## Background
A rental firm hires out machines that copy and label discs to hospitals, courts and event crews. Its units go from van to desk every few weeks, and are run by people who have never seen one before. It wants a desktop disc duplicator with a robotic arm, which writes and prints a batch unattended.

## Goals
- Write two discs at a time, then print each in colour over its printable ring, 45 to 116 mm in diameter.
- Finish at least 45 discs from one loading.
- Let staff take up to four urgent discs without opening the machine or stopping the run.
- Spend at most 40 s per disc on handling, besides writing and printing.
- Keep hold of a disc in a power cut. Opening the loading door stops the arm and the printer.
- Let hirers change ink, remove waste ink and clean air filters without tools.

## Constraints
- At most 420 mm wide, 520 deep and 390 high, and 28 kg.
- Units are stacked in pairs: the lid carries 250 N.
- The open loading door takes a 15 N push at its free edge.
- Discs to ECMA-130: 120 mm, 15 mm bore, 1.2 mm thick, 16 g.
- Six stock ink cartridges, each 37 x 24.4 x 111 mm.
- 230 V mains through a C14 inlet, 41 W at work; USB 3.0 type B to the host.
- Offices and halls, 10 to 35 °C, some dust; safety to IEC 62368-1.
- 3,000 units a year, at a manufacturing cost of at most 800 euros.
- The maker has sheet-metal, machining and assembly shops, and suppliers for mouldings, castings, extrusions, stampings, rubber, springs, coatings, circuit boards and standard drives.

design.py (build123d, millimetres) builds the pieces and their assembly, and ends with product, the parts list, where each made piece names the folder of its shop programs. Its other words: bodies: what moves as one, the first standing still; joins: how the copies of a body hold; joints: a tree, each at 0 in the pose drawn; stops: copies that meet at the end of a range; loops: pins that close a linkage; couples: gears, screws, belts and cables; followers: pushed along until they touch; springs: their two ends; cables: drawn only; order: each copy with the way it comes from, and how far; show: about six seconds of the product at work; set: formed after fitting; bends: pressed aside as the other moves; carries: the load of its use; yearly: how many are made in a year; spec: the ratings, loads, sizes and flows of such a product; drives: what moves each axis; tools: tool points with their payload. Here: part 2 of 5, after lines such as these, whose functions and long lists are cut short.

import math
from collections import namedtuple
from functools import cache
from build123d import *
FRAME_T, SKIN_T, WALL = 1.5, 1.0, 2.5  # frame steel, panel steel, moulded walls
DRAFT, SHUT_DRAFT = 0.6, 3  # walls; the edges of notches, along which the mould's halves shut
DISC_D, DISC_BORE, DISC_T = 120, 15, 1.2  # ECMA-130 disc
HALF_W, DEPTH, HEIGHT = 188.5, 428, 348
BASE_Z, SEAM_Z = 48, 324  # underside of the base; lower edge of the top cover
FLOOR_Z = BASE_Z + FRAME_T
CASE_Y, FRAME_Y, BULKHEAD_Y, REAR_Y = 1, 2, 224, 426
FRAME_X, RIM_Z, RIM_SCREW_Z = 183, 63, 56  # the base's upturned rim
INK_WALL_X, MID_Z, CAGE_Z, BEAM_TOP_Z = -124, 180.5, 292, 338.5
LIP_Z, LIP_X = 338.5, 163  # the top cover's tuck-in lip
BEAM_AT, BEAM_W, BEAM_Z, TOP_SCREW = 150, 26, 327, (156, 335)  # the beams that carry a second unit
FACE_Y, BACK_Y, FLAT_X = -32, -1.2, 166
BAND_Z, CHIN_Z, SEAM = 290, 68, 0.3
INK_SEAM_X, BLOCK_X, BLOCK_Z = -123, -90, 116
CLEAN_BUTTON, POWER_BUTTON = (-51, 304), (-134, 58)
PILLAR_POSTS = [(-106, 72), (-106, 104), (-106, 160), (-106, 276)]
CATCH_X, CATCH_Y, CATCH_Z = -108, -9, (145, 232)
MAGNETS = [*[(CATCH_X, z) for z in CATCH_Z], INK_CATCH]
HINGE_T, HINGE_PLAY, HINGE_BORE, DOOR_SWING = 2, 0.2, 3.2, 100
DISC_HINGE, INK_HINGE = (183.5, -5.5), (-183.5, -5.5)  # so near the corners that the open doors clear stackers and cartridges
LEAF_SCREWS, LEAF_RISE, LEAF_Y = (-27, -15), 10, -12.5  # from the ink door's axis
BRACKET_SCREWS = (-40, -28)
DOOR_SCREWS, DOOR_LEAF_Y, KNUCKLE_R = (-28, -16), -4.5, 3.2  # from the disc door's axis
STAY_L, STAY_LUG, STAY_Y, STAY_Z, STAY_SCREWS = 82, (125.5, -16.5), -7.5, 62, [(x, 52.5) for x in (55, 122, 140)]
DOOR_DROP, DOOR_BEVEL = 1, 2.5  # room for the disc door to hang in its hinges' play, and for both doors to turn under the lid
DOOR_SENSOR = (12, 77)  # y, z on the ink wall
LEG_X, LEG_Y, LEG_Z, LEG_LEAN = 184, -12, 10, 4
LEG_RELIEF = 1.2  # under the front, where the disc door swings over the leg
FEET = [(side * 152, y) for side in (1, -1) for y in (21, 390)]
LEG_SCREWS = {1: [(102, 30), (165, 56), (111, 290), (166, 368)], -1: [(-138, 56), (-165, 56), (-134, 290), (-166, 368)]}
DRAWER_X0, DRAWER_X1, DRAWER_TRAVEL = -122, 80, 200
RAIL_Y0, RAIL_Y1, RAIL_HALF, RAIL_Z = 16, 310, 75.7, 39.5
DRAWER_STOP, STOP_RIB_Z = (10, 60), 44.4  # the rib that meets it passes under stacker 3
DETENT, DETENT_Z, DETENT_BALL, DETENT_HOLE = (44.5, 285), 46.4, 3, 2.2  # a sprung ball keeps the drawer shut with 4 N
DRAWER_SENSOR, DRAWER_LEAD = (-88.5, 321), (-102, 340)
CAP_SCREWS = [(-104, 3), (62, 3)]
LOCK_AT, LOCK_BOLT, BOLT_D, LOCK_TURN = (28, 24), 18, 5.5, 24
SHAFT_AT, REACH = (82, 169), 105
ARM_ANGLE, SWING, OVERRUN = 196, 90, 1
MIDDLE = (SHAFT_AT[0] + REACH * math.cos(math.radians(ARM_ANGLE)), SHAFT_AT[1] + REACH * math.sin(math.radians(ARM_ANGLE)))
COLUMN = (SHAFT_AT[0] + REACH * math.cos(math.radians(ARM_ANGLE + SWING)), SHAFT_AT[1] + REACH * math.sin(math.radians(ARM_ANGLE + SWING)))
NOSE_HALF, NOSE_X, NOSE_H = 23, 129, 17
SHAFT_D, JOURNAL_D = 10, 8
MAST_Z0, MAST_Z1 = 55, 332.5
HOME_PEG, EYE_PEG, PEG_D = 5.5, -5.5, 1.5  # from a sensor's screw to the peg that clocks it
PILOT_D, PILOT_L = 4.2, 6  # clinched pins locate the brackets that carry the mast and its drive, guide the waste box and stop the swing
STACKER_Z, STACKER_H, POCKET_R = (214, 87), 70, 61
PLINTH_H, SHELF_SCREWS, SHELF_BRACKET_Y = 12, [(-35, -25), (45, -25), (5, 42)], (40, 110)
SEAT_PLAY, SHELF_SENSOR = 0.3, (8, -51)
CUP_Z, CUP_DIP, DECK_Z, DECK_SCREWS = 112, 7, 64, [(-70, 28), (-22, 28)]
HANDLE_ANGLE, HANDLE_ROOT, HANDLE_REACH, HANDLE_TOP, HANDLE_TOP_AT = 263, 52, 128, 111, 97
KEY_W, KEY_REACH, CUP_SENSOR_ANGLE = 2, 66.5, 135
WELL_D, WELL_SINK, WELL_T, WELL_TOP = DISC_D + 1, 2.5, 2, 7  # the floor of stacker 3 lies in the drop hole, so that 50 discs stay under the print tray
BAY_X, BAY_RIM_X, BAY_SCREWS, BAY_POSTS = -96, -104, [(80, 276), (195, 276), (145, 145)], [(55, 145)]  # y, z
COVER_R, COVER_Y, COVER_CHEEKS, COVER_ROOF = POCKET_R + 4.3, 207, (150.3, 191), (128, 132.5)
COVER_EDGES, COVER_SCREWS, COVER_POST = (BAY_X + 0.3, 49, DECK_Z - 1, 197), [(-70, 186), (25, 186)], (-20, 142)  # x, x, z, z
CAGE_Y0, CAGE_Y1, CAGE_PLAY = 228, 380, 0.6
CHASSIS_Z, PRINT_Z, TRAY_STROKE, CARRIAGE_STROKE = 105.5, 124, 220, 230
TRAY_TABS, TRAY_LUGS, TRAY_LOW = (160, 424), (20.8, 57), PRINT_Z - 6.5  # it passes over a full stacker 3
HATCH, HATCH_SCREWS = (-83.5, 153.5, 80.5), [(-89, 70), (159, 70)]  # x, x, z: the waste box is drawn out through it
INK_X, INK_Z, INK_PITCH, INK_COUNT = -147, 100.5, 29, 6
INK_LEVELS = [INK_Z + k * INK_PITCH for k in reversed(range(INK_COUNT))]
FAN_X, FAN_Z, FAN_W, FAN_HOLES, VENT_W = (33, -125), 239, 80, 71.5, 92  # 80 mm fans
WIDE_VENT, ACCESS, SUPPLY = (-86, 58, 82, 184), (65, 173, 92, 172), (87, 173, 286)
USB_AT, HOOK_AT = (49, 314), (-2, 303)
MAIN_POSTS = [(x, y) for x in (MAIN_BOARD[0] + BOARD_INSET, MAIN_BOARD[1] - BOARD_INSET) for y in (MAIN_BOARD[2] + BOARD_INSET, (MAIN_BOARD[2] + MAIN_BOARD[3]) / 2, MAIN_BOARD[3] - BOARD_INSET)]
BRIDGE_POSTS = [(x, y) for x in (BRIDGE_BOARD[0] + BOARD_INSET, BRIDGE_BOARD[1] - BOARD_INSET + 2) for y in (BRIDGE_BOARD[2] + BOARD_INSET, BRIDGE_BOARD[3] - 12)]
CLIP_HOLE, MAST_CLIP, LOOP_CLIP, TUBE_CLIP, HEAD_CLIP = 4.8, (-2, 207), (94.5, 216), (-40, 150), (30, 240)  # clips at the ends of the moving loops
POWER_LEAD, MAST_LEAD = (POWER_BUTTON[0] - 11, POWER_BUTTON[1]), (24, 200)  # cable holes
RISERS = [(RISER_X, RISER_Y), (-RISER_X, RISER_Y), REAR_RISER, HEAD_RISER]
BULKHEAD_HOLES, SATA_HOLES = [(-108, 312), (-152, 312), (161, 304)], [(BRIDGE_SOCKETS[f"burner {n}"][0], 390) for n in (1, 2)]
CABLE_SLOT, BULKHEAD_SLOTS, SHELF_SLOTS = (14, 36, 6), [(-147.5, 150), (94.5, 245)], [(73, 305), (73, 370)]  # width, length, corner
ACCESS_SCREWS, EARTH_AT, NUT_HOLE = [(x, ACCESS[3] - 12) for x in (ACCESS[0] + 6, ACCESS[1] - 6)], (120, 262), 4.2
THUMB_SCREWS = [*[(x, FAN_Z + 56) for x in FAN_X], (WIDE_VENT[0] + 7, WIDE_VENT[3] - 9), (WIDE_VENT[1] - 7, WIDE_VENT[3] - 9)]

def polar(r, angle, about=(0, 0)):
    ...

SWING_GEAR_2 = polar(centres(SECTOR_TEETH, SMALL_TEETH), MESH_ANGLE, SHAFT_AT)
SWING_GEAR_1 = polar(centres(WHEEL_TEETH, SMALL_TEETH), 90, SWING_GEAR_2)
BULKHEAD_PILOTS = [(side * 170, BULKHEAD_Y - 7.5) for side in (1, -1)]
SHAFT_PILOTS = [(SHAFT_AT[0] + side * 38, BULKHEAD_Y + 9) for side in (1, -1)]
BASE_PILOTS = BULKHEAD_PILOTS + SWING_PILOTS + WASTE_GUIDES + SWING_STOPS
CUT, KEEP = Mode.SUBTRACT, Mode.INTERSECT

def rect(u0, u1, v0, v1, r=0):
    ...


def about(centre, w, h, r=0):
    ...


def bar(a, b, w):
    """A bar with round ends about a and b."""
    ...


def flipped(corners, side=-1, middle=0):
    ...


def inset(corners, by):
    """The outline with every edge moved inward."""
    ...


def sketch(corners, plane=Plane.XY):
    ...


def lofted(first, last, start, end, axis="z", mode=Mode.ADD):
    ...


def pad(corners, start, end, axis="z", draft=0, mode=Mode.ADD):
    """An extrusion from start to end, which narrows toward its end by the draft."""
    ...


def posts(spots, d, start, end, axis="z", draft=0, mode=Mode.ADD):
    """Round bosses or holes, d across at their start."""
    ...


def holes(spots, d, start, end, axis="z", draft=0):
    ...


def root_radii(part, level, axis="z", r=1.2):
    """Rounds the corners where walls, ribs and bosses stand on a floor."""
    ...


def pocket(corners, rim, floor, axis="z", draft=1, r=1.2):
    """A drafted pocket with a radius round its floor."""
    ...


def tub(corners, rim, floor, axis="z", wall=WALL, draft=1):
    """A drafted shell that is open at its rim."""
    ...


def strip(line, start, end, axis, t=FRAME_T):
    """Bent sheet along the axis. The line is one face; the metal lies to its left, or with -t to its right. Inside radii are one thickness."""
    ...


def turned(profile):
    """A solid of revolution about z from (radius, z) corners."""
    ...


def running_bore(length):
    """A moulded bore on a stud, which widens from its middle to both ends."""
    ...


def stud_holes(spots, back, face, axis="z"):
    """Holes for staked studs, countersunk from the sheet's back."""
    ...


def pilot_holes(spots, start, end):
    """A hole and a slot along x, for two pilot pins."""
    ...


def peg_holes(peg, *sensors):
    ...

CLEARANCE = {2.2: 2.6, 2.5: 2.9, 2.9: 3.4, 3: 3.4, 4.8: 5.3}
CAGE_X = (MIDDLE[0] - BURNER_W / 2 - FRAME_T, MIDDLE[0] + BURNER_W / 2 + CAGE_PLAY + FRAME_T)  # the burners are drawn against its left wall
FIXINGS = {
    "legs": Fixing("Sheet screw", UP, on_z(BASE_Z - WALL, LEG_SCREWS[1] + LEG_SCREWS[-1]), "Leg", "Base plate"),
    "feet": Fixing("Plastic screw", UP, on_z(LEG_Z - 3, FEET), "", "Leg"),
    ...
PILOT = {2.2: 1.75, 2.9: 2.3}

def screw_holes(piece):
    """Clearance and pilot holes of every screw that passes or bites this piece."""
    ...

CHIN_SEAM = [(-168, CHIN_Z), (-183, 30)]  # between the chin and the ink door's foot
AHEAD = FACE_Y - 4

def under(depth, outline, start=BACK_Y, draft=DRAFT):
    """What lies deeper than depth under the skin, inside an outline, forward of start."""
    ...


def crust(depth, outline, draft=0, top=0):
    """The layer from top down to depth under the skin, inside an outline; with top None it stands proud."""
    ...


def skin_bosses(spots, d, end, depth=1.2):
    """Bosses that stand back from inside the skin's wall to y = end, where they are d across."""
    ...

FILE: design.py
def make_front_pillar():
    """The fixed chin with the power button, the block between the doors, and the bezel round the cartridges."""
    (x0, z0), (x1, z1) = CHIN_SEAM
    outline = [(x1 + 2, z1), (BLOCK_X - SEAM, z1), (BLOCK_X - SEAM, BLOCK_Z - SEAM), (INK_SEAM_X + SEAM, BLOCK_Z - SEAM), (INK_SEAM_X + SEAM, CHIN_Z - SEAM), (x0 + 0.5, z0 - SEAM)]  # the seam is wider where the ink door's foot turns
    bezel = [(-171, 83.6), (-121, 83.6), (-121, BLOCK_Z - 2), (-96, BLOCK_Z - 2), (-96, 288), (-135, 288), (-135, 275), (-171, 275)]
    with BuildPart() as pillar:
        add(under(0, outline))
        add(under(WALL, inset(outline, WALL), start=0), mode=CUT)
        pad([(FACE_Y, BLOCK_Z - SEAM - DOOR_DROP), (FACE_Y + 10, BLOCK_Z - SEAM), (FACE_Y, BLOCK_Z - SEAM)], INK_SEAM_X, BLOCK_X, "x", mode=CUT)  # the disc door rides up this ramp as it shuts
        pad(bezel, FRAME_Y, BACK_Y + 0.7, "y")
        pad([(INK_SEAM_X + SEAM, 84), (INK_SEAM_X + SEAM + WALL, 84), (INK_SEAM_X + SEAM + WALL, BLOCK_Z - SEAM - WALL), (-97, BLOCK_Z - SEAM - WALL), (-97, BLOCK_Z - SEAM), (INK_SEAM_X + SEAM, BLOCK_Z - SEAM)], BACK_Y, 0, "y")
        pad(rect(INK_X - 20, INK_X + 20, INK_Z - 14, INK_LEVELS[0] + 14, 1.5), FRAME_Y, BACK_Y, "y", mode=CUT)
        spots = [(x + 4, z) for x, z in PILLAR_POSTS]
        skin_bosses(spots[:2], 6, FRAME_Y)
        posts(spots[2:], 6.4, BACK_Y + 0.7, -9, "y", 1)
        posts(MAGNETS, 10, BACK_Y + 0.7, CATCH_Y, "y", 1)
        holes(MAGNETS, 6.15, CATCH_Y, CATCH_Y + 3, "y")
        holes(MAGNETS, 5.6, FRAME_Y, CATCH_Y + 5, "y", 1)
        holes([s[::2] for s in FIXINGS["ink wall front"].spots], 4, FRAME_Y, BACK_Y, "y")
        pad(about((-114.5, 283), 7, 16), FRAME_Y, BACK_Y, "y", mode=CUT)
        pad(about(POWER_BUTTON, 13.6, 11.6, 1.8), -18, AHEAD, "y", -DRAFT, CUT)
        add(crust(0.8, about((POWER_BUTTON[0] + 0.5, POWER_BUTTON[1]), 19, 15, 2), top=None), mode=CUT)
        holes([(POWER_BUTTON[0] - 16, POWER_BUTTON[1])], 2.5, -20, AHEAD, "y")
        screw_holes("Front pillar")
    return pillar.part


def leaf_flange(screws, y, side=1):
    """The flange that a leaf is screwed to its door by, and its pin's hole."""
    strip([(y, LEAF_RISE + 5), (y, 0), (y + 2 * HINGE_T + 1, 0)], side * (screws[0] - 5), side * (screws[1] + 5), "x", HINGE_T)
    holes([(side * x, LEAF_RISE) for x in screws], CLEARANCE[2.9], y, y + HINGE_T, "y")
    holes([(0, 0)], HINGE_BORE, 0, HINGE_T)


def bracket_flange(screws, y, side=1):
    """The flange that a bracket is screwed to the frame by, and its pin's hole."""
    strip([(y, -LEAF_RISE - 5), (y, -HINGE_PLAY), (y - 2 * HINGE_T - 1, -HINGE_PLAY)], side * (screws[0] - 5), side * (screws[1] + 5), "x", HINGE_T)
    holes([(side * x, -LEAF_RISE) for x in screws], PILOT[2.9], y, y - HINGE_T, "y")
    holes([(0, 0)], HINGE_BORE, -HINGE_T - HINGE_PLAY, 0)


def make_door_leaf():
    """The disc door's half of a hinge, about its axis."""
    x0, x1, flat, r = DOOR_SCREWS[0] - 5, DOOR_SCREWS[1] + 5, DOOR_LEAF_Y + 2 * HINGE_T, KNUCKLE_R
    with BuildPart() as leaf:
        pad([(x0, flat), (x1 + 2, flat), (x1 + 2, -r, 1), (r, -r, r), (r, r, 3), (x1, 6, 2), (x0, 6, 2)], 0, HINGE_T)
        leaf_flange(DOOR_SCREWS, DOOR_LEAF_Y)
    return leaf.part


def make_door_bracket():
    x0, x1, back = DOOR_SCREWS[0] - 5, DOOR_SCREWS[1] + 5, FRAME_Y - DISC_HINGE[1]
    flat = back - 2 * HINGE_T
    with BuildPart() as bracket:
        pad([(x0, flat), (x0, -9, 5), (-8, -9, 3), (1, -2), (0, 1.8), (x1, 1.8), (x1, flat)], -HINGE_T - HINGE_PLAY, -HINGE_PLAY)
        posts([(0, 0)], 2 * KNUCKLE_R, -HINGE_T - HINGE_PLAY, -HINGE_PLAY)
        bracket_flange(DOOR_SCREWS, back)
    return bracket.part


def stay_pin(swing):
    """The x of the stay's sliding pin when the disc door is open so far."""
    dx, dy = STAY_LUG[0] - DISC_HINGE[0], STAY_LUG[1] - DISC_HINGE[1]
    x, y = polar(math.hypot(dx, dy), math.degrees(math.atan2(dy, dx)) + swing, DISC_HINGE)
    return x - math.sqrt(STAY_L ** 2 - (y - STAY_Y) ** 2)


def make_stay_rail():
    """The end of its slot stops the open disc door, 28 mm from the hinge's axis."""
    x0, x1, top = stay_pin(0) - 0.5, stay_pin(DOOR_SWING) - (HINGE_BORE - 3) / 2, STAY_Z - HINGE_PLAY
    with BuildPart() as rail:
        strip([(FRAME_Y, top - 13), (FRAME_Y, top), (STAY_Y - 5, top)], x0 - 5, x1 + 6, "x", HINGE_T)
        pad(bar((x0, STAY_Y), (x1, STAY_Y), HINGE_BORE), top - HINGE_T, top, mode=CUT)
        screw_holes("Stay rail")
    return rail.part


def make_door_stay():
    with BuildPart() as stay:
        pad(bar((0, 0), (STAY_L, 0), 9), 0, HINGE_T)
        holes([(0, 0), (STAY_L, 0)], HINGE_BORE, 0, HINGE_T)
    return stay.part


def hinge_leaf(side):
    """The ink door's half of a hinge, about its axis."""
    x0, x1, flat, r = LEAF_SCREWS[0] - 5, LEAF_SCREWS[1] + 5, LEAF_Y + 2 * HINGE_T, KNUCKLE_R
    pad(flipped([(x0, flat), (x1 + 2, flat), (x1 + 5, -r, 1), (r, -r, r), (r, r, r - 0.1), (x0, r, 2)], side), 0, HINGE_T)
    leaf_flange(LEAF_SCREWS, LEAF_Y, side)


def hinge_bracket(side):
    """The frame's half: a gooseneck, whose edge stops the light ink door."""
    x0, x1, back, stop = BRACKET_SCREWS[0] - 5, BRACKET_SCREWS[1] + 5, FRAME_Y - INK_HINGE[1], 2.8
    flat = back - 2 * HINGE_T
    pad(flipped([(x0, flat), (x0, -9, 5), (-8, -9, 3), (1, -2), (0, stop), (x1, stop), (x1, flat)], side), -HINGE_T - HINGE_PLAY, -HINGE_PLAY)
    posts([(0, 0)], 2 * KNUCKLE_R, -HINGE_T - HINGE_PLAY, -HINGE_PLAY)
    bracket_flange(BRACKET_SCREWS, back, side)


def make_right_leaf():
    with BuildPart() as leaf:
        hinge_leaf(1)
    return leaf.part


def make_left_leaf():
    with BuildPart() as leaf:
        hinge_leaf(-1)
    return leaf.part


def make_right_bracket():
    with BuildPart() as bracket:
        hinge_bracket(1)
    return bracket.part


def make_left_bracket():
    with BuildPart() as bracket:
        hinge_bracket(-1)
    return bracket.part


# Turned pieces as (radius, z) profiles. A groove for a DIN 6799 ring is 0.05 wider than the ring.
def groove(d, z, core, width=0.65):
    return [(d / 2, z), (core / 2, z), (core / 2, z + width), (d / 2, z + width)]


def tip(d, z, c=0.3):
    return [(d / 2, z - c), (d / 2 - c, z), (0, z)]


HINGE_PIN = [(0, -1.2), (2.7, -1.2), (3, -0.9), (3, 0), (1.5, 0), *groove(3, 2 * (HINGE_T + HINGE_PLAY) + 0.1, 2.3), *tip(3, 6.6)]


def make_hinge_pin():
    with BuildPart() as pin:
        turned(HINGE_PIN)
    return pin.part


# ---------------------------------------------------------------- Plinth
def leg(side, inner, rail):
    """A front and a rear block, joined by a narrow rail that leaves room for a hand under the side."""
    def outline(lean, shrink):
        x, step = LEG_X - lean, [(rail[0], 74, 4), (inner, 74, 4)] if rail[0] != inner else []
        corners = [(inner, LEG_Y + lean, 4), (x, LEG_Y + lean, 28 - lean), (x, 74, 10), (rail[1], 74, 4), (rail[1], 356, 4), (x, 356, 10), (x, REAR_Y - 1 - lean, 14), (rail[0], REAR_Y - 1 - lean, 4), *step]
        return flipped(inset(corners, shrink), side)

    lofted(outline(0, 0), outline(LEG_LEAN, 0.6), BASE_Z, LEG_Z)
    with BuildPart() as room:
        lofted(outline(0, WALL), outline(LEG_LEAN - 0.3, WALL + 0.55), BASE_Z, LEG_Z + WALL)
        root_radii(room, LEG_Z + WALL, r=0.9)
    add(room.part, mode=CUT)
    posts(LEG_SCREWS[side], 13, LEG_Z + 1, BASE_Z, draft=1)
    holes(LEG_SCREWS[side], 8.4, LEG_Z, BASE_Z - WALL, draft=1)
    posts([f for f in FEET if f[0] * side > 0], 6.5, LEG_Z + 1, LEG_Z + 9, draft=1)
    pad([(LEG_Y - 1, BASE_Z - LEG_RELIEF), (CASE_Y, BASE_Z - LEG_RELIEF), (CASE_Y + LEG_RELIEF, BASE_Z), (LEG_Y - 1, BASE_Z)], -HALF_W, HALF_W, "x", mode=CUT)
    screw_holes("Leg")


def make_right_leg():
    with BuildPart() as piece:
        leg(1, DRAWER_X1 + 0.5, (98, 124))
    return piece.part


def make_left_leg():
    with BuildPart() as piece:
        leg(-1, 0.5 - DRAWER_X0, (0.5 - DRAWER_X0, 146))
    return piece.part


def make_foot():
    with BuildPart() as foot:
        pad(about((0, 0), 29, 29, 6), LEG_Z, 0, draft=6)
        holes([(0, 0)], 9, 0, LEG_Z - 3, draft=3)
        holes([(0, 0)], CLEARANCE[2.9], 0, LEG_Z)
    return foot.part


def make_drawer():
    """Stacker 4: a tray with a pocket for five discs behind a hollow front."""
    x, floor, top, low = MIDDLE[0], LEG_Z + 1, RAIL_Z + WALL, BASE_Z - 0.2 - DOOR_DROP
    stop_y = DRAWER_STOP[1] + 1.45 + DRAWER_TRAVEL
    notch = [(x - 32, floor - 1), (x + 28, floor - 1), (x + 20, floor + 11, 3), (x - 24, floor + 11, 3)]
    front, body = rect(DRAWER_X0, DRAWER_X1, LEG_Y, RAIL_Y0, 3), rect(x - 68, x + 68, RAIL_Y0 - 2, RAIL_Y1 - 5)
    sole = rect(DRAWER_X0 + 0.5, DRAWER_X1 - 0.5, LEG_Y + LEG_LEAN + 0.5, RAIL_Y0 - 0.5, 3)
    with BuildPart() as drawer:
        lofted(front, sole, 46, floor)
        pad(rect(DRAWER_X0 - 2, DRAWER_X1 + 2, RAIL_Y0 - 0.4, RAIL_Y0 + 2), 46, top, draft=1, mode=CUT)
        pad(body, top, floor, draft=1)
        pad(rect(x - RAIL_HALF + 1.7, x + RAIL_HALF - 1.7, RAIL_Y0 + 3, RAIL_Y1 - 5), RAIL_Z, top)
        for side in (1, -1):
            pad(about((x + side * 72, (RAIL_Y0 + RAIL_Y1) / 2), 2, RAIL_Y1 - RAIL_Y0 - 12), top, BASE_Z - 0.2, draft=DRAFT)
        pad([(RAIL_Y0, BASE_Z), (RAIL_Y0, low), (RAIL_Y0 + DRAWER_TRAVEL - 10, low), (RAIL_Y0 + DRAWER_TRAVEL, BASE_Z)], DRAWER_X0, DRAWER_X1, "x", mode=CUT)  # the runners are lower where they pass under the shut door
        with BuildPart(mode=CUT) as room:
            lofted(*[[(*c[:2], 1.5) for c in inset(level, WALL)] for level in (front, sole)], 46, floor + WALL)
            root_radii(room, floor + WALL)
            pad(inset(notch, -WALL), LEG_Y, LEG_Y + 16 + WALL, "y", mode=CUT)
        pocket(rect(x - 68 + WALL, x + 68 - WALL, RAIL_Y0 + 0.5, RAIL_Y1 - 5 - WALL, 2), top, floor + WALL)
        pad(notch, LEG_Y, LEG_Y + 16, "y", mode=CUT)
        with BuildPart():
            posts([MIDDLE], 2 * POCKET_R + 5, floor + 1, top - 8, draft=DRAFT)
            holes([MIDDLE], 2 * POCKET_R + 1, top - 8, floor + 1, draft=DRAFT)
            pad(about(MIDDLE, 44, 140), top - 8, floor + 1, draft=5, mode=CUT)
        posts([MIDDLE], 40, floor + 1, floor + 5.5)
        holes([MIDDLE], 36, floor + 5.5, floor + WALL)
        for (cx, cy), width, crest in (((DRAWER_STOP[0], stop_y + 1.1), 14, STOP_RIB_Z), ((LOCK_AT[0] - 6, LOCK_AT[1] + LOCK_BOLT + 4.6), 10, 46)):  # the end stop and the lock's catch
            pad(about((cx, cy), width, 2.8), floor + 1, crest, draft=0.5)
            for side in (1, -1):
                lofted(about((cx + side * (width / 2 - 1.7), cy + 8.5), 2.4, 17), about((cx + side * (width / 2 - 1.7), cy + 1), 1.7, 2), floor + 1, crest - 1)
        for side in (1, -1):
            pad(about((x + side * 66, 2), 26, 14, 3), floor, floor - 1.6, draft=20)  # skids
        posts(CAP_SCREWS, 7, floor + 1, 41.5, draft=DRAFT)
        holes(CAP_SCREWS, 3.4, floor, 31, draft=DRAFT)
        posts([DETENT], 7.4, floor + 1, DETENT_Z, draft=0.5)
        holes([DETENT], 4.4, floor, DETENT_Z - 6.5, draft=DRAFT)
        holes([DETENT], 3.94, DETENT_Z, DETENT_Z - 4.5)
        pad(rect(DRAWER_SENSOR[0] - 2.5, DRAWER_SENSOR[0] + 2.5, RAIL_Y1 - 6, DRAWER_SENSOR[1] - 3), top - 1.1, top)  # its sensor's flag
        screw_holes("Drawer")
    return drawer.part


def make_drawer_cap():
    with BuildPart() as cap:
        pad(rect(DRAWER_X0 + 2.8, DRAWER_X1 - 2.8, LEG_Y + 3, RAIL_Y0 - 3.2, 0.5), 44, 46)
        posts(CAP_SCREWS, 10, 44, 41.5)
        holes(CAP_SCREWS, 6.4, 46, 43.5)
        pad(rect(-85, 43, -5, 10, 1), 45.7, 46, mode=CUT)
        screw_holes("Drawer cap")
    return cap.part


def make_drawer_rail():
    half = (RAIL_Y1 - RAIL_Y0) / 2
    with BuildPart() as rail:
        strip([(RAIL_HALF - 7.55, RAIL_Z), (RAIL_HALF, RAIL_Z), (RAIL_HALF, BASE_Z), (RAIL_HALF + 14.5, BASE_Z)], -half, half, "y", -SKIN_T)
        holes([(RAIL_HALF + 9, s * (half - 24)) for s in (1, -1)], CLEARANCE[2.9], BASE_Z - SKIN_T, BASE_Z)
    return rail.part


def make_lock_lever():
    """Its bolt swings past centre in front of the drawer's catch, so a pull keeps it locked."""
    with BuildPart() as lever:
        pad(bar((0, -25), (0, LOCK_BOLT), 7), 0, 3)
        pad([(-30, 0), (-22, 0), (-23, 0.5), (-30, 0.5)], -5, 5, "x", mode=CUT)  # clears the shut door's sill
        posts([(0, 0)], 8.5, 0, 8.6, draft=DRAFT)
        posts([(0, LOCK_BOLT)], BOLT_D, 0, -7.5, draft=DRAFT)
        running_bore(8.6)
    return lever.part


# ---------------------------------------------------------------- Steel case
def side_panel(side):
    x, low = side * HALF_W, BASE_Z - SKIN_T
    pad([(CASE_Y, low), (77, low), (77, low + 3), (80, low + 3), (80, low + 2), (340, low + 2), (340, low + 3), (343, low + 3), (343, low), (DEPTH - 2, low), (DEPTH - 2, SEAM_Z - 2), (CASE_Y, SEAM_Z - 2)], x, x - side * SKIN_T, "x")
    strip([(x, SEAM_Z - 5), (x, SEAM_Z), (side * 168, SEAM_Z)], CASE_Y + 3, REAR_Y - 2, "y", side * SKIN_T)
    strip([(side * 168, low), (x, low), (x, low + 5)], 80, 340, "y", side * SKIN_T)
    strip([(x, DEPTH - 5), (x, DEPTH), (side * 175.5, DEPTH)], BASE_Z, SEAM_Z - 3, "z", side * SKIN_T)
    screw_holes("Side panel")


def make_right_panel():
    with BuildPart() as panel:
        side_panel(1)
    return panel.part


def make_left_panel():
    with BuildPart() as panel:
        side_panel(-1)
    return panel.part


def make_top_cover():
    with BuildPart() as cover:
        pad([(2 - HALF_W, CASE_Y), (-LIP_X - 2, CASE_Y), (-LIP_X - 2, CASE_Y + 3), (-LIP_X, CASE_Y + 3), (-LIP_X, CASE_Y + 2), (LIP_X, CASE_Y + 2), (LIP_X, CASE_Y + 3), (LIP_X + 2, CASE_Y + 3), (LIP_X + 2, CASE_Y),
             (HALF_W - 2, CASE_Y), (HALF_W - 2, DEPTH - 2), (2 - HALF_W, DEPTH - 2)], HEIGHT - SKIN_T, HEIGHT)
        strip([(HALF_W, SEAM_Z + 0.3), (HALF_W, HEIGHT), (-HALF_W, HEIGHT), (-HALF_W, SEAM_Z + 0.3)], CASE_Y + 4, DEPTH - 2.5, "y", SKIN_T)
        for side in (1, -1):
            strip([(side * HALF_W, SEAM_Z + 0.3), (side * HALF_W, HEIGHT), (side * (HALF_W - 5), HEIGHT)], CASE_Y, CASE_Y + 4, "y", side * SKIN_T)
        strip([(DEPTH, SEAM_Z + 0.3), (DEPTH, HEIGHT), (DEPTH - 5, HEIGHT)], 2.5 - HALF_W, HALF_W - 2.5, "x", SKIN_T)
        strip([(CASE_Y + 5, HEIGHT), (CASE_Y, HEIGHT), (CASE_Y, LIP_Z + SKIN_T), (-5.5, LIP_Z + SKIN_T)], -LIP_X, LIP_X, "x", SKIN_T)
        screw_holes("Top cover")
    return cover.part


GUARD_SLOT, GUARD_PITCH = 6.5, 9


def make_rear_panel():
    y0, y1, x = REAR_Y, REAR_Y + SKIN_T, HALF_W - 2.5
    x0, x1, z0, z1 = WIDE_VENT
    with BuildPart() as panel:
        pad([(-x, BASE_Z, 1), (HATCH[0], BASE_Z, 1), (HATCH[0], HATCH[2], 1), (HATCH[1], HATCH[2], 1), (HATCH[1], BASE_Z, 1), (x, BASE_Z, 1), (x, HEIGHT - 3, 1), (-x, HEIGHT - 3, 1)], y0, y1, "y")
        for dz in [(k - 3.5) * GUARD_PITCH for k in range(8)]:  # guards behind the filters
            half = math.sqrt((FAN_W / 2 - 4.5) ** 2 - dz * dz)
            for cx, reach, cz in [*[(cx, half, FAN_Z) for cx in FAN_X], *[((x0 + x1) / 2 + k * 38, 14.5, (z0 + z1) / 2 - 2) for k in (-1, 0, 1)]]:
                pad(bar((cx - reach, cz + dz), (cx + reach, cz + dz), GUARD_SLOT), y0, y1, "y", mode=CUT)
        pad(rect(ACCESS[0] + 13, ACCESS[1] - 13, ACCESS[2] + 16, ACCESS[3] - 6, 3), y0, y1, "y", mode=CUT)
        pad(rect(SUPPLY[0] + 11, SUPPLY[1] - 4, MID_Z + 8, 280, 3), y0, y1, "y", mode=CUT)
        pad(about(USB_AT, 14, 15, 1), y0, y1, "y", mode=CUT)  # USB 3.0 type B
        holes([HOOK_AT], CLIP_HOLE, y0, y1, "y")
        holes(THUMB_SCREWS + ACCESS_SCREWS + HATCH_SCREWS, NUT_HOLE, y0, y1, "y")
        holes([*[(cx + s * 30, FAN_Z - VENT_W / 2 + 2.5) for cx in FAN_X for s in (1, -1)], (x0 + 12, z0 + 5)], 3.2, y0, y1, "y")
        pad(bar((x1 - 12.5, z0 + 5), (x1 - 11.5, z0 + 5), 3.2), y0, y1, "y", mode=CUT)  # a slot for the wide vent's far peg
        screw_holes("Rear panel")
    return panel.part


def make_waste_cover():
    """Shuts the waste box in; its tongue closes the drawer's tunnel."""
    x0, x1, top, y0 = HATCH_SCREWS[0][0] - 5, HATCH_SCREWS[1][0] + 5, HATCH[2] + 1.2, REAR_Y + SKIN_T
    with BuildPart() as cover:
        pad([(x0, BASE_Z, 2), (-85, BASE_Z, 1), (-85, 14, 2), (88, 14, 2), (88, BASE_Z, 1), (x1, BASE_Z, 2), (x1, top, 2), (x0, top, 2)], y0, DEPTH, "y")
        pad(bar((-62, 34), (66, 34), 5), y0, DEPTH, "y", mode=CUT)
        holes([(129, 72)], 13, y0, DEPTH, "y")
        holes(HATCH_SCREWS, CLEARANCE[3], y0, DEPTH, "y")
    return cover.part


def make_access_cover():
    x0, x1, z0, z1 = ACCESS
    with BuildPart() as cover:
        pad(rect(*ACCESS, 3), REAR_Y + SKIN_T, DEPTH, "y")
        for x in (x0 + 7, x1 - 7):
            for z in (z0 + 14, z1 - 26):
                pad(about((x, z), 4, 11, 1), REAR_Y, DEPTH, "y", mode=CUT)
        holes([(ACCESS_SCREWS[0][0], z0 + 25)], 3, REAR_Y, DEPTH, "y")
        screw_holes("Access cover")
    return cover.part


VENT_H, FILTER_T = 8, 6


def vent_panes(outline, panes, pegs):
    """A grille that holds its filter against the rear panel, about its middle; z = 0 is the panel."""
    tub(outline, 0, VENT_H, wall=2, draft=2)
    for pane in panes:
        pad(pane, VENT_H - 2, VENT_H, mode=CUT)
    posts(pegs, 3, 0, -2.5)


def make_square_vent():
    half = VENT_W / 2 - 5
    panes = [[(sx * x, sy * y, r) for x, y, r in [(1.5, 1.5, 0), (half, 1.5, 0), (half, half, 30), (1.5, half, 0)]] for sx in (1, -1) for sy in (1, -1)]
    with BuildPart() as vent:
        vent_panes(about((0, 0), VENT_W, VENT_W, 3), panes, [(s * 30, 2.5 - VENT_W / 2) for s in (1, -1)])
        for s in (1, -1):
            pad(about((s * 30, 2.8 - VENT_W / 2), 5, 3.6), VENT_H - 1, 0, draft=1)
        pad([(-7, VENT_W / 2 - 1), (7, VENT_W / 2 - 1), (7, 63, 6), (-7, 63, 6)], 0, 2)
        holes([(0, THUMB_SCREWS[0][1] - FAN_Z)], CLEARANCE[3], 0, 2)
    return vent.part


WIDE_W, WIDE_H = WIDE_VENT[1] - WIDE_VENT[0], WIDE_VENT[3] - WIDE_VENT[2]
WIDE_BAY = [(-62, -43, 3), (62, -43, 3), (62, 30, 2), (53, 39, 2), (-53, 39, 2), (-62, 30, 2)]


def make_wide_vent():
    panes = [about((x, y), 35, 32, 3) for x in (-38, 0, 38) for y in (-20, 15)]
    with BuildPart() as vent:
        pad(about((0, 0), WIDE_W, WIDE_H, 4), 0, 2)
        vent_panes(WIDE_BAY, panes, [(s * (WIDE_W / 2 - 12), 5 - WIDE_H / 2) for s in (1, -1)])
        holes([(s * (WIDE_W / 2 - 7), WIDE_H / 2 - 9) for s in (1, -1)], CLEARANCE[3], 0, 2)
    return vent.part


SQUARE_MAT, WIDE_MAT = [(-24, -41), (24, -41), (43, -22), (43, 22), (22, 43), (-22, 43), (-43, 22), (-43, -22)], inset(WIDE_BAY, 2.5)


def make_square_filter():
    with BuildPart() as mat:
        pad(SQUARE_MAT, 0, FILTER_T)
    return mat.part


def make_wide_filter():
    with BuildPart() as mat:
        pad(WIDE_MAT, 0, FILTER_T)
    return mat.part


# ---------------------------------------------------------------- Frame
BEND = 2 * FRAME_T  # from a flange's outer face to the flat


def make_base_plate():
    y0 = FRAME_Y + FRAME_T
    with BuildPart() as base:
        pad(rect(BEND - FRAME_X, FRAME_X - BEND, y0, REAR_Y - BEND), BASE_Z, FLOOR_Z)
        strip([(-FRAME_X, RIM_Z), (-FRAME_X, BASE_Z), (FRAME_X, BASE_Z), (FRAME_X, RIM_Z)], y0 + 2, REAR_Y - BEND, "y")
        for x0, x1 in ((BEND - FRAME_X, HATCH[0] - 1), (HATCH[1] + 1, FRAME_X - BEND)):
            strip([(REAR_Y - 6, BASE_Z), (REAR_Y, BASE_Z), (REAR_Y, RIM_Z)], x0, x1, "x")
        holes([MIDDLE], DISC_D + 4, BASE_Z, FLOOR_Z)  # discs drop through to the drawer
        holes([SHAFT_AT], BUSH_SEAT - 0.03, BASE_Z, FLOOR_Z)
        stud_holes([SWING_GEAR_1, SWING_GEAR_2, LOCK_AT], BASE_Z, FLOOR_Z)
        pad(bar(polar(LOCK_BOLT, 90 - LOCK_TURN / 2, LOCK_AT), polar(LOCK_BOLT, 90 + LOCK_TURN / 2, LOCK_AT), BOLT_D + 0.6), BASE_Z, FLOOR_Z, mode=CUT)
        holes(BASE_PILOTS, PILOT_D, BASE_Z, FLOOR_Z)
        holes([DETENT], DETENT_HOLE, BASE_Z, FLOOR_Z)
        holes([DRAWER_LEAD], 10, BASE_Z, FLOOR_Z)
        peg_holes(HOME_PEG, HOME_SENSORS[0], HOME_SENSORS[2])
        peg_holes(EYE_PEG, EYES[2])
        screw_holes("Base plate")
    return base.part

def make_front_frame():
    """Posts, sill and crossbar in one piece."""
    y0, y1, left, right, ear = FRAME_Y, FRAME_Y + FRAME_T, -FRAME_X, FRAME_X, SEAM_Z - SKIN_T
    outline = [(left + BEND, BASE_Z), (right - BEND, BASE_Z), (right - BEND, ear - BEND), (LIP_X + 5, ear - BEND), (LIP_X + 5, ear - 5), (LIP_X + 2, ear - 5), (LIP_X + 2, LIP_Z - BEND),
               (-LIP_X - 2, LIP_Z - BEND), (-LIP_X - 2, ear - 5), (-LIP_X - 5, ear - 5), (-LIP_X - 5, ear - BEND), (left + BEND, ear - BEND)]
    opening = [(-96, DECK_Z + 1, 2), (134, DECK_Z + 1, 2), (134, 74, 2), (177, 74, 1), (177, 299, 2), (134, 299, 2), (134, 324, 2), (-4, 324, 2), (-4, 290, 2), (-96, 290, 2)]
    with BuildPart() as frame:
        pad(outline, y0, y1, "y")
        strip([(left, y0 + 15), (left, y0), (left + 6, y0)], RIM_Z + 2, ear - BEND, "z")
        strip([(right - 6, y0), (right, y0), (right, y0 + 15)], RIM_Z + 2, ear - BEND, "z")
        strip([(y1, LIP_Z - 6), (y1, LIP_Z), (-7, LIP_Z)], -LIP_X, LIP_X, "x")
        for x0, x1 in ((left + BEND, -LIP_X - 5), (LIP_X + 5, right - BEND)):
            strip([(y0 + 16, ear), (y0, ear), (y0, ear - 5)], x0, x1, "x")
        pad(opening, y0, y1, "y", mode=CUT)
        pad(rect(INK_X - 22.8, INK_X + 22.8, INK_Z - 16.7, INK_LEVELS[0] + 16.7, 1), y0, y1, "y", mode=CUT)
        pad(rect(-90, -40, 298, 326, 3), y0, y1, "y", mode=CUT)  # panel cable
        pad(about((-114.5, 283), 7, 16, 1), y0, y1, "y", mode=CUT)
        pad(about((LOCK_AT[0], FLOOR_Z + 2.6), 17.6, 4.4, 0.5), y0, y1, "y", mode=CUT)
        holes([POWER_LEAD], 10, y0, y1, "y")
        holes([(INK_WALL_X - 4, DOOR_SENSOR[1])], 7, y0, y1, "y")  # the ink door's sensor looks through
        for x in (s * BEAM_AT + k * (BEAM_W - FRAME_T) / 2 for s in (1, -1) for k in (1, -1)):
            pad(rect(x - 0.9, x + 0.9, BEAM_Z, BEAM_Z + 5.3), y0, y1, "y", mode=CUT)
        screw_holes("Front frame")
    return frame.part


def make_bulkhead():
    y0, y1, ear, x = BULKHEAD_Y, BULKHEAD_Y + FRAME_T, SEAM_Z - SKIN_T, FRAME_X - BEND
    foot = FLOOR_Z + BEND
    outline = [(-x, foot), (-126, foot), (-126, 131, 3), (52, 131, 3), (52, 69, 3), (146, 69, 3), (146, foot), (x, foot), (x, ear - BEND), (LIP_X + 5, ear - BEND), (LIP_X + 5, ear - 5), (LIP_X + 2, ear - 5),
               (LIP_X + 2, BEAM_TOP_Z - BEND), (-LIP_X - 2, BEAM_TOP_Z - BEND), (-LIP_X - 2, ear - 5), (-LIP_X - 5, ear - 5), (-LIP_X - 5, ear - BEND), (-x, ear - BEND)]
    window = [(-94, 196, 2), (56, 196, 2), (56, 270, 2), (146, 270, 8), (146, 321, 8), (50, 321, 8), (50, 288.5, 2), (-94, 288.5, 2)]  # burners, and the lift motor as it swings
    with BuildPart() as wall:
        pad(outline, y0, y1, "y")
        strip([(-FRAME_X, y0 + 15), (-FRAME_X, y0), (FRAME_X, y0), (FRAME_X, y0 + 15)], RIM_Z + 2, ear - BEND, "z")
        pad([(-126, RIM_Z, 0), (146, RIM_Z), (146, 69, 3), (52, 69, 3), (52, 131, 3), (-126, 131, 3)], y0, y1, "y", mode=CUT)
        strip([(y0 + 15, BEAM_TOP_Z), (y0, BEAM_TOP_Z), (y0, BEAM_TOP_Z - 6)], -LIP_X, LIP_X, "x")
        for x0, x1 in ((-x, -LIP_X - 5), (LIP_X + 5, x)):
            strip([(y0 + 16, ear), (y0, ear), (y0, ear - 5)], x0, x1, "x")
        for x0, x1 in ((-178, -128), (148, 178)):
            strip([(y1 - 15, FLOOR_Z), (y1, FLOOR_Z), (y1, FLOOR_Z + 6)], x0, x1, "x")
        pad(window, y0, y1, "y", mode=CUT)
        for spot in BULKHEAD_SLOTS:  # ink tubes, and the mast's cables
            pad(about(spot, *CABLE_SLOT), y0, y1, "y", mode=CUT)
        holes(BULKHEAD_HOLES, 20, y0, y1, "y")
        holes([LOOP_CLIP, TUBE_CLIP], CLIP_HOLE, y0, y1, "y")
        pilot_holes(BULKHEAD_PILOTS, FLOOR_Z, FLOOR_Z + FRAME_T)
        holes(SHAFT_PILOTS, PILOT_D, BEAM_TOP_Z - FRAME_T, BEAM_TOP_Z)
        screw_holes("Bulkhead")
    return wall.part


def make_ink_wall():
    x0, x1, y0, y1 = INK_WALL_X, INK_WALL_X + FRAME_T, FRAME_Y + FRAME_T, BULKHEAD_Y
    with BuildPart() as wall:
        pad(rect(y0 + BEND, y1 - BEND, FLOOR_Z + BEND, 320), x0, x1, "x")
        strip([(x0, FLOOR_Z + 6), (x0, FLOOR_Z), (x0 + 14, FLOOR_Z)], y0 + 18, 148, "y")
        strip([(x0, y0 + 6), (x0, y0), (x0 + 14, y0)], 115, 265, "z")
        strip([(x1 - 15, y1), (x1, y1), (x1, y1 - 6)], 95, 315, "z", -FRAME_T)
        peg_holes(EYE_PEG, EYES[3])
        screw_holes("Ink wall")
    return wall.part


def make_upright():
    with BuildPart() as upright:
        pad(rect(FRAME_Y + 3, BULKHEAD_Y + 15, BASE_Z + 2, 318, 3), FRAME_X, FRAME_X + FRAME_T, "x")
        screw_holes("Upright")
    return upright.part


def make_top_beam():
    """A channel whose tongues stand in the front frame, and which rides on the bulkhead."""
    half, top = BEAM_W / 2, HEIGHT - SKIN_T
    with BuildPart() as beam:
        strip([(half, BEAM_Z), (half, top), (-half, top), (-half, BEAM_Z)], FRAME_Y - 1, REAR_Y - 2 * BEND, "y")
        pad([(0, BEAM_Z + 5), (FRAME_Y + FRAME_T + 0.2, BEAM_Z + 5), (FRAME_Y + FRAME_T + 0.2, LIP_Z - 1), (14, LIP_Z - 1, 1), (14, top), (0, top)], -half, half, "x", mode=CUT)
        pad(rect(BULKHEAD_Y - 8, BULKHEAD_Y + 16, BEAM_Z - 2, BEAM_TOP_Z, 1.5), -half, half, "x", mode=CUT)
        strip([(REAR_Y, BEAM_Z + 1), (REAR_Y, top), (REAR_Y - 3 * BEND, top)], BEND - half, half - BEND, "x")
        holes([(s * (TOP_SCREW[0] - BEAM_AT), TOP_SCREW[1]) for s in (1, -1)], PILOT[2.9], REAR_Y, REAR_Y - FRAME_T, "y")
    return beam.part


def make_shelf_bracket():  # about the stacker's axis; z = 0 is its top
    x = FRAME_X - COLUMN[0]
    with BuildPart() as bracket:
        strip([(-48, -FRAME_T), (x, -FRAME_T), (x, 13)], -44, 56, "y")
        holes(SHELF_SCREWS, NUT_HOLE, -FRAME_T, 0)
        holes([(y - COLUMN[1], 7.5) for y in SHELF_BRACKET_Y], PILOT[2.9], x, x - FRAME_T, "x")
        holes([(0, 0)], 40, -FRAME_T, 0)
    return bracket.part


def make_shaft_bracket():
    x, y = SHAFT_AT
    with BuildPart() as bracket:
        pad([(x - 12, y - 12, 10), (x + 12, y - 12, 10), (x + 45, BULKHEAD_Y, 3), (x + 45, BULKHEAD_Y + 15, 3), (x - 45, BULKHEAD_Y + 15, 3), (x - 45, BULKHEAD_Y, 3)], BEAM_TOP_Z, BEAM_TOP_Z + FRAME_T)
        holes([SHAFT_AT], BUSH_SEAT - 0.03, BEAM_TOP_Z, BEAM_TOP_Z + FRAME_T)
        pilot_holes(SHAFT_PILOTS, BEAM_TOP_Z, BEAM_TOP_Z + FRAME_T)
        screw_holes("Shaft bracket")
    return bracket.part


def make_middle_shelf():
    y0, z0 = BULKHEAD_Y + FRAME_T, MID_Z - FRAME_T
    with BuildPart() as shelf:
        pad(rect(-180, 180, y0 + BEND, REAR_Y - BEND), z0, MID_Z)
        strip([(y0 + 6, MID_Z), (y0, MID_Z), (y0, MID_Z - 14)], -178, 178, "x")
        strip([(REAR_Y - 6, z0), (REAR_Y, z0), (REAR_Y, MID_Z + 13)], -178, 60, "x")
        holes(RISERS, 16, z0, MID_Z)
        holes([HEAD_CLIP], CLIP_HOLE, z0, MID_Z)
        holes([EARTH_AT], NUT_HOLE, z0, MID_Z)
        pad(about((-140, 380), 50, 40, 6), z0, MID_Z, mode=CUT)  # the printer's air
        screw_holes("Middle shelf")
    return shelf.part


def make_burner_cage():
    """The right wall's screws sit on tongues, which spring across the bay's play"""
    (x0, x1), tongue, half, slot = CAGE_X, 42, 7, 2
    with BuildPart() as cage:
        strip([(x1 + 13, MID_Z + FRAME_T), (x1, MID_Z + FRAME_T), (x1, CAGE_Z), (x0, CAGE_Z), (x0, MID_Z + FRAME_T), (x0 - 13, MID_Z + FRAME_T)], CAGE_Y0, CAGE_Y1, "y")
        for _, y, z in FIXINGS["burners right"].spots:
            tip, root, out = y - half, y + tongue, half + slot
            pad([(tip - slot, z - out, 4), (root, z - out), (root, z - half), (tip, z - half, 2), (tip, z + half, 2), (root, z + half), (root, z + out), (tip - slot, z + out, 4)], x1 - FRAME_T, x1, "x", mode=CUT)
        screw_holes("Burner cage")
    return cage.part


def make_board_shelf():
    z1 = CAGE_Z + FRAME_T
    with BuildPart() as shelf:
        pad(rect(-92, 181, 262, REAR_Y - BEND, 2), CAGE_Z, z1)
        strip([(REAR_Y - 6, CAGE_Z), (REAR_Y, CAGE_Z), (REAR_Y, USB_AT[1] + 11)], USB_AT[0] - 30, USB_AT[0] + 28, "x")
        pad(about(USB_AT, 14, 15, 1), REAR_Y - FRAME_T, REAR_Y, "y", mode=CUT)
        pad(about((THUMB_SCREWS[0][0], REAR_Y), 9, 14, 2), CAGE_Z - 1, CAGE_Z + 8, mode=CUT)
        holes(SATA_HOLES, 16, CAGE_Z, z1)
        for spot in SHELF_SLOTS:
            pad(about(spot, *CABLE_SLOT), CAGE_Z, z1, mode=CUT)
        holes(MAIN_POSTS + BRIDGE_POSTS, NUT_HOLE, CAGE_Z, z1)
        screw_holes("Board shelf")
    return shelf.part


# ---------------------------------------------------------------- Stackers
PLINTH = [(-65, -51, 3), (-51, -65, 3), (51, -65, 3), (65, -51, 3), (65, 28, 6), (28, 65, 6), (-28, 65, 6), (-65, 28, 6)]
LEDGE_Y, LEDGE_ENDS = -72, rect(-48, 48, -80, 0)
SLOT_W, SHELF_HALF, NOTCH_Z = 2 * NOSE_HALF + 5, 66.5, STACKER_H - 3


def rotated(corners, angle):
    return [(*polar(math.hypot(*c[:2]), angle + math.degrees(math.atan2(c[1], c[0]))), *c[2:]) for c in corners]


def lead_ins(top, slot_angle, mode=CUT):
    """A stacker's mouth is bevelled for the disc, and its slot flared for the arm."""
    bore, half = 2 * (POCKET_R + top * math.tan(math.radians(0.5))), SLOT_W / 2
    posts([(0, 0)], bore + 1.8, top, top - 4, draft=17, mode=mode)
    lofted(rotated(rect(45, 80, -half, half), slot_angle), rotated(rect(44, 81, -half - 4, half + 4), slot_angle), top - 10, top, mode=mode)


def stacker_ticks():
    """A tick at every ten discs, engraved in the front wall."""
    with BuildPart() as ticks:
        for k in range(1, 5):
            z = 10 * DISC_T * k
            r = POCKET_R + 3 - z * math.tan(math.radians(0.5))
            revolve(sketch(rect(r - 0.2, r + 0.5, z - 0.3, z + 0.3), Plane.XZ.rotated((0, 0, 266))), Axis.Z, 9)
    return ticks.part


def thumb_tab(top):
    """The tab under the stacker's thumb notch; with top below it, the room, which a slide forms."""
    low = NOTCH_Z - 3
    with BuildPart() as tab:
        pad([(-55, low - 0.2), (-69, low), (-69, top), (-55, top)], -22, 2, "x")
        holes([(0, 0)], 2 * POCKET_R + 3, 0, STACKER_H)
    return tab.part


def make_stacker():
    """Two curved walls on a hollow plinth; the arm comes down through the rear gap. z = 0 is its floor."""
    with BuildPart() as stacker:
        posts([(0, 0)], 2 * POCKET_R + 6, 0, STACKER_H, draft=0.5)
        posts([(0, 0)], 2 * POCKET_R + 6, 0, -1)
        with BuildPart(mode=CUT) as room:
            posts([(0, 0)], 2 * POCKET_R, 0, STACKER_H, draft=-DRAFT)
            root_radii(room, 0, r=0.7)
        pad(rotated(rect(40, 80, -SLOT_W / 2, SLOT_W / 2), ARM_ANGLE + SWING - 180), 0, STACKER_H, draft=-DRAFT, mode=CUT)
        pad(rotated(rect(40, 80, -22, 22), 299), 0, STACKER_H, draft=-DRAFT, mode=CUT)
        lead_ins(STACKER_H, ARM_ANGLE + SWING - 180)
        pad([(-36, STACKER_H + 1), (-26, NOTCH_Z, 15), (4, NOTCH_Z, 3), (7, STACKER_H + 1)], -50, -70, "y", mode=CUT)  # thumb notch
        with BuildPart():
            add(thumb_tab(NOTCH_Z))
            posts([(0, 0)], 2 * POCKET_R + 14, NOTCH_Z - 3.2, NOTCH_Z, draft=2, mode=KEEP)
        with BuildPart():
            pad([(-63, 0), (-65, 0), (LEDGE_Y, -1.2, 1), (LEDGE_Y, -3.6, 1), (-65.2, -3), (-65, -PLINTH_H), (-63, -PLINTH_H)], -50, 50, "x")  # the ledge that it is lifted by
            pad(LEDGE_ENDS, 0, -PLINTH_H, draft=-SHUT_DRAFT, mode=KEEP)
            pad(inset(PLINTH, 0.25), 0, -PLINTH_H, draft=-1)
            pocket(inset(PLINTH, WALL), -PLINTH_H, -WALL)
        holes([(0, 0)], 30, -WALL, 0)
        add(stacker_ticks(), mode=CUT)
    return stacker.part


def seat_rib(side, a, b):
    """A rib with a lead-in, SEAT_PLAY off the plinth's chamfer from a to b."""
    out = math.degrees(math.atan2(b[1] - a[1], b[0] - a[0])) - 90
    outline = lambda near, far, end: flipped([polar(off, out, polar(along, out + 90, spot)) for spot, along, off in ((a, end, near), (b, -end, near), (b, -end - 1, far), (a, end + 1, far))], side)
    foot, knee, top = outline(SEAT_PLAY - 0.05, 3.4, 1), outline(SEAT_PLAY + 0.03, 3.32, 1.12), outline(SEAT_PLAY + 2, 3.25, 1.9)
    lofted(foot, knee, WALL, WALL + PLINTH_H - 5)
    lofted(knee, top, WALL + PLINTH_H - 5, WALL + PLINTH_H)


def corner_post(side, face):
    """A three-cornered post with a lead-in, SEAT_PLAY off a front chamfer of the plinth, and cored from below."""
    def outline(off, lean):
        chamfer, x, y = PLINTH[2][0] - PLINTH[2][1] + off * math.sqrt(2), SHELF_HALF - lean, face + lean
        return flipped([(chamfer + y, y, 0.9), (x, y, 4), (x, x - chamfer, 0.9)], side)

    lofted(outline(SEAT_PLAY - 0.05, 0), outline(SEAT_PLAY + 0.03, 0.08), WALL, WALL + PLINTH_H - 5)
    lofted(outline(SEAT_PLAY + 0.03, 0.08), outline(SEAT_PLAY + 1.6, 0.2), WALL + PLINTH_H - 5, WALL + PLINTH_H)
    holes([(side * (SHELF_HALF - 5), face + 5.5)], 2.4, -WALL, PLINTH_H - 3, draft=DRAFT)


def make_stacker_shelf():
    """Two posts and two ribs locate the stacker's plinth. The apron is set back between two piers, for the fingers that lift the stacker, and arched for the hand that loads the one below."""
    apron, face, pier, recess, step, half = 22, -63.8, -62, -56.5, -60.5, SHELF_HALF
    outline = lambda front: [(-half, front, 4), (-48, front, 3), (-44, recess, 1), (32, recess, 1), (36, front, 3), (half, front, 4), (half, 62, 14), (-half, 62, 16)]
    with BuildPart() as shelf:
        pad(outline(pier), 0, -apron, draft=DRAFT)
        pocket(inset(outline(pier), WALL), -apron, 0, draft=DRAFT)
        pad(rect(-70, 70, -50, 70), 0, -apron, draft=-DRAFT, mode=CUT)
        pad([(-44, -apron - 1), (-27, -11, 20), (7, -11, 20), (26, -apron - 1)], step - 1, recess + 5, "y", mode=CUT)
        pad(outline(face), 0, WALL)
        pad(rect(-27, 21, step, recess + 1, 0.8), 0, -4, draft=1)  # the step in the recess
        pad(rect(20, 30, face, recess + 1, 0.8), 0, -7, draft=1)  # and the block at its right
        pad(rect(20, 30, face, recess + 1, 0.8), 0, WALL)
        holes([(25, face + 4)], 4.4, -7, 0, draft=1)
        pad(rect(-62, -51, pier - 0.8, pier + 1), 0, -13, draft=DRAFT)  # its number's label lies on this pad
        for side in (1, -1):
            corner_post(side, face)
            seat_rib(side, (58, 35), (40, 53))
            pad(flipped(bar((52.4, 46.4), (60.5, 54.5), 2.2), side), WALL, WALL + PLINTH_H - 3, draft=DRAFT)  # a stacker that is turned round perches on this key
        holes([(0, 0)], 40, 0, WALL)
        holes(SHELF_SCREWS, CLEARANCE[3], 0, WALL)
        holes([SHELF_SENSOR], CLEARANCE[2.2], 0, WALL)
        peg_holes(EYE_PEG, SHELF_EYE)
    return shelf.part


def handle_body(depth):
    """The handle's tapering tongue along +x, before it is crowned, or the room that deep inside it."""
    plan, top = [(HANDLE_ROOT, -17), (HANDLE_REACH + 0.5, -14, 7), (HANDLE_REACH + 0.5, 14, 7), (HANDLE_ROOT, 17)], HANDLE_TOP - FLOOR_Z
    with BuildPart() as body:
        pad(inset(plan, depth + 0.6 * (depth > 0)), top, top - 30, draft=-0.5 if depth > 0 else SHUT_DRAFT)
    return body.part


def cup_handle(depth):
    """The handle under a crown that is arched both ways, or the room that deep inside it."""
    top, along, cross, end = HANDLE_TOP - FLOOR_Z, 74, 34, HANDLE_REACH + 1
    with BuildPart() as handle:
        add(handle_body(depth or -0.3))
        with Locations(Location((HANDLE_TOP_AT, 0, top - along), (90, 0, 0))):
            Torus(along - cross, cross - depth, mode=KEEP)
        crown = max(handle.faces().filter_by(GeomType.TORUS), key=lambda face: face.center().Z)
        fillet([edge for edge in crown.edges() if edge.center().X > HANDLE_ROOT + depth + 3], 4 - depth)
        if not depth:  # the mould parts on a crisp edge under the round, and on a thin collar at the cup's rim
            posts([(0, 0)], 2 * POCKET_R + 7, top - 30, CUP_Z - FLOOR_Z - CUP_DIP, draft=DRAFT)
            add(handle_body(0), mode=KEEP)
            pad([(HANDLE_ROOT, top - 27), (end, top - 20), (end, top - 31), (HANDLE_ROOT, top - 31)], -20, 20, "y", mode=CUT)
    return Rot(0, 0, HANDLE_ANGLE) * handle.part


def over_cup(reach):
    """What lies over the cup's rim, which is lower in front."""
    top = CUP_Z - FLOOR_Z
    with BuildPart() as air:
        pad([(-reach, top - CUP_DIP), (-28, top - CUP_DIP), (-20, top), (reach, top), (reach, top + reach), (-reach, top + reach)], -reach, reach, "x")
    return air.part


def cup_slot(mode):
    """The arm comes down through it."""
    pad(rotated(rect(50, 80, -SLOT_W / 2, SLOT_W / 2), ARM_ANGLE - 180), 8, CUP_Z - FLOOR_Z, draft=-SHUT_DRAFT, mode=mode)
    lead_ins(CUP_Z - FLOOR_Z, ARM_ANGLE - 180, mode)


def cup_well(mode):
    """The pocket's tapering foot."""
    with BuildPart() as well:
        turned([(0, -WELL_SINK), (WELL_D / 2, -WELL_SINK), (POCKET_R, WELL_TOP), (0, WELL_TOP)])
        fillet(well.edges().filter_by(GeomType.CIRCLE).sort_by(Axis.Z)[0], 0.3)
    add(well.part, mode=mode)


def make_stacker_3():
    """A cup with a hollow handle, which stands in the base's drop hole. z = 0 is the base's top."""
    top, sole, r = CUP_Z - FLOOR_Z, -WELL_SINK - WELL_T, POCKET_R + 2.2
    with BuildPart() as cup:
        posts([(0, 0)], 2 * r, 0, top, draft=-DRAFT)
        add(over_cup(80), mode=CUT)
        with BuildPart():
            add(cup_handle(0))
            add(cup_handle(WALL), mode=CUT)
        pad(rect(-KEY_REACH, -POCKET_R, -KEY_W / 2, KEY_W / 2), 0, top, draft=-0.5)  # keys it in the deck
        posts([(0, 0)], DISC_D + 3.4, 0, sole, draft=DRAFT)
        chamfer(cup.faces().sort_by(Axis.Z)[0].edges(), 0.8)
        holes([(0, 0)], 2 * POCKET_R, WELL_TOP, top, draft=-DRAFT)
        cup_well(CUT)
        cup_slot(CUT)
        lofted(*[rotated([(at, 0), (at + 2, -2.4), (at + 2, 2.4)], 291) for at in (r - 1, r - 0.1)], 0, top, mode=CUT)  # a groove down the front
        pad(rect(POCKET_R - 7, r, -22, 22), sole, 0, draft=SHUT_DRAFT, mode=CUT)  # the drawer's detent passes through this notch
        holes([(0, 0)], 30, sole, -WELL_SINK)
    return cup.part


def make_deck():
    """The floor of the middle column, with a ribbed wall at its left."""
    outline = rect(-96, 43.5, FRAME_Y + FRAME_T + 0.5, 150, 2)
    notch = about(MIDDLE, 2 * KEY_REACH + 1.2, KEY_W + 0.4)  # for the key of stacker 3
    with BuildPart() as deck:
        with BuildPart() as whole:
            pad(outline, FLOOR_Z, DECK_Z, draft=1)
            holes([MIDDLE], 2 * POCKET_R + 7, FLOOR_Z, DECK_Z, draft=-1)
            pad(rect(-84, 60, 118, 160), FLOOR_Z, DECK_Z, draft=-1, mode=CUT)
            pad(notch, FLOOR_Z, DECK_Z, draft=-1, mode=CUT)
            pad(notch, DECK_Z - 2, DECK_Z, draft=-33, mode=CUT)
        with BuildPart(mode=CUT) as room:
            pad(rect(-96 + WALL, 43.5 - WALL, outline[0][1] + WALL, 118 - WALL, 1.5), FLOOR_Z, DECK_Z - 2.2, draft=1)
            holes([MIDDLE], 2 * (POCKET_R + WALL) + 7, FLOOR_Z, DECK_Z, draft=-1)
            root_radii(room, DECK_Z - 2.2, r=1)
        pad(rect(-96 + WALL, -86.5 - WALL, 110, 150 - WALL), FLOOR_Z, DECK_Z - 2.2, draft=1, mode=CUT)
        pad(rect(-95.5, -92.5, 5, 149), DECK_Z, BLOCK_Z, draft=0.5)
        for y in (20, 45, 70, 95):
            pad(rect(-93.5, -87, y, y + 2), DECK_Z, BLOCK_Z - 4, draft=0.5)
        posts(DECK_SCREWS, 12.6, DECK_Z - 1, FLOOR_Z, draft=1)
        holes(DECK_SCREWS, 8, DECK_Z, FLOOR_Z + WALL, draft=1)
        pad(about((LOCK_AT[0], 5), 19.4, 8), FLOOR_Z, FLOOR_Z + 5, draft=SHUT_DRAFT, mode=CUT)
        pad(rect(-78, -60, 40, 56, 1), DECK_Z - 0.3, DECK_Z, mode=CUT)
        screw_holes("Deck")
    return deck.part


def screw_cups(spots, face, seat, axis):
    """Wells that carry a wall's screws down to the steel behind it."""
    way = math.copysign(1, seat - face)
    posts(spots, 12, face + way, seat, axis, 1)
    holes(spots, 8, face, seat - 2 * way, axis, 1)


def make_bay_wall():
    """Lines the bay's left side, and steps up over the print tray's motor and belt."""
    outline = [(7, 110, 3), (155, 110, 3), (155, 126, 3), (BULKHEAD_Y - 2, 126, 3), (BULKHEAD_Y - 2, 300, 4), (7, 300, 4)]
    seat = INK_WALL_X + FRAME_T
    with BuildPart() as wall:
        pad(outline, BAY_RIM_X, BAY_X, "x", 1)
        fillet(wall.faces().sort_by(Axis.X)[-1].edges(), 2)
        pocket(inset(outline, 2), BAY_RIM_X, BAY_X - 2, "x", r=0.9)
        screw_cups(BAY_SCREWS, BAY_X, seat, "x")
        posts(BAY_POSTS, 12, BAY_X - 1, seat, "x", DRAFT)
        holes(BAY_POSTS, 8.6, seat, BAY_X - 2, "x", DRAFT)
        screw_holes("Bay wall")
    return wall.part


def behind_cover(depth):
    """What lies that deep behind the printer cover's face: a hollow round stacker 3 between two cheeks, a roof over the print tray, and a fascia up to the burners."""
    (left, right), x, far = COVER_CHEEKS, MIDDLE[0], 300
    with BuildPart() as body:
        pad(inset([(-far, left), (x, left), (x, right), (far, right), (far, far), (-far, far)], depth), 0, far)
        holes([MIDDLE], 2 * (COVER_R + depth), 0, far)
        pad(inset([(left - 10, COVER_ROOF[0]), (COVER_Y, COVER_ROOF[1], 2), (COVER_Y, far), (far, far), (far, 0), (left - 10, 0)], depth), -far, far, "x", mode=KEEP)
    return body.part


def make_printer_cover():
    """Shuts the print tray's shaft and belt off from the bay; the tray comes out through its slot."""
    outline = rect(*COVER_EDGES, 2)
    with BuildPart() as cover:
        pad(outline, BULKHEAD_Y, COVER_CHEEKS[0] - 1, "y", 0.5)
        add(behind_cover(0), mode=KEEP)
        add(behind_cover(WALL), mode=CUT)
        pad(rect(MIDDLE[0] - 66, MIDDLE[0] + 63, TRAY_LOW - 1, PRINT_Z + 1.8, 1.5), BULKHEAD_Y, COVER_CHEEKS[0] - 1, "y", -0.5, CUT)
        screw_cups(COVER_SCREWS, COVER_Y, BULKHEAD_Y, "y")
        posts([COVER_POST], 7, COVER_Y + 1, BULKHEAD_Y, "y", DRAFT)
        holes([COVER_POST], 3.4, BULKHEAD_Y, COVER_Y + WALL, "y", DRAFT)
        screw_holes("Printer cover")
    return cover.part


# ---------------------------------------------------------------- Mast and its drives
BUSH_SEAT = 11  # sintered bushes to ISO 2795, bore 8
SHAFT = [(0, BASE_Z - 3), (JOURNAL_D / 2 - 0.52, BASE_Z - 3), (JOURNAL_D / 2 - 0.02, BASE_Z - 2.5), (JOURNAL_D / 2 - 0.02, MAST_Z0 + FRAME_T), (SHAFT_D / 2 - 0.32, MAST_Z0 + FRAME_T), (SHAFT_D / 2 - 0.02, MAST_Z0 + FRAME_T + 0.3),
         (SHAFT_D / 2 - 0.02, MAST_Z1 - 0.3), (SHAFT_D / 2 - 0.32, MAST_Z1), (JOURNAL_D / 2 - 0.02, MAST_Z1), *tip(JOURNAL_D - 0.04, BEAM_TOP_Z + 3.5, 0.5)]


def make_guide_shaft():
    with BuildPart() as shaft:
        turned(SHAFT)
    return shaft.part
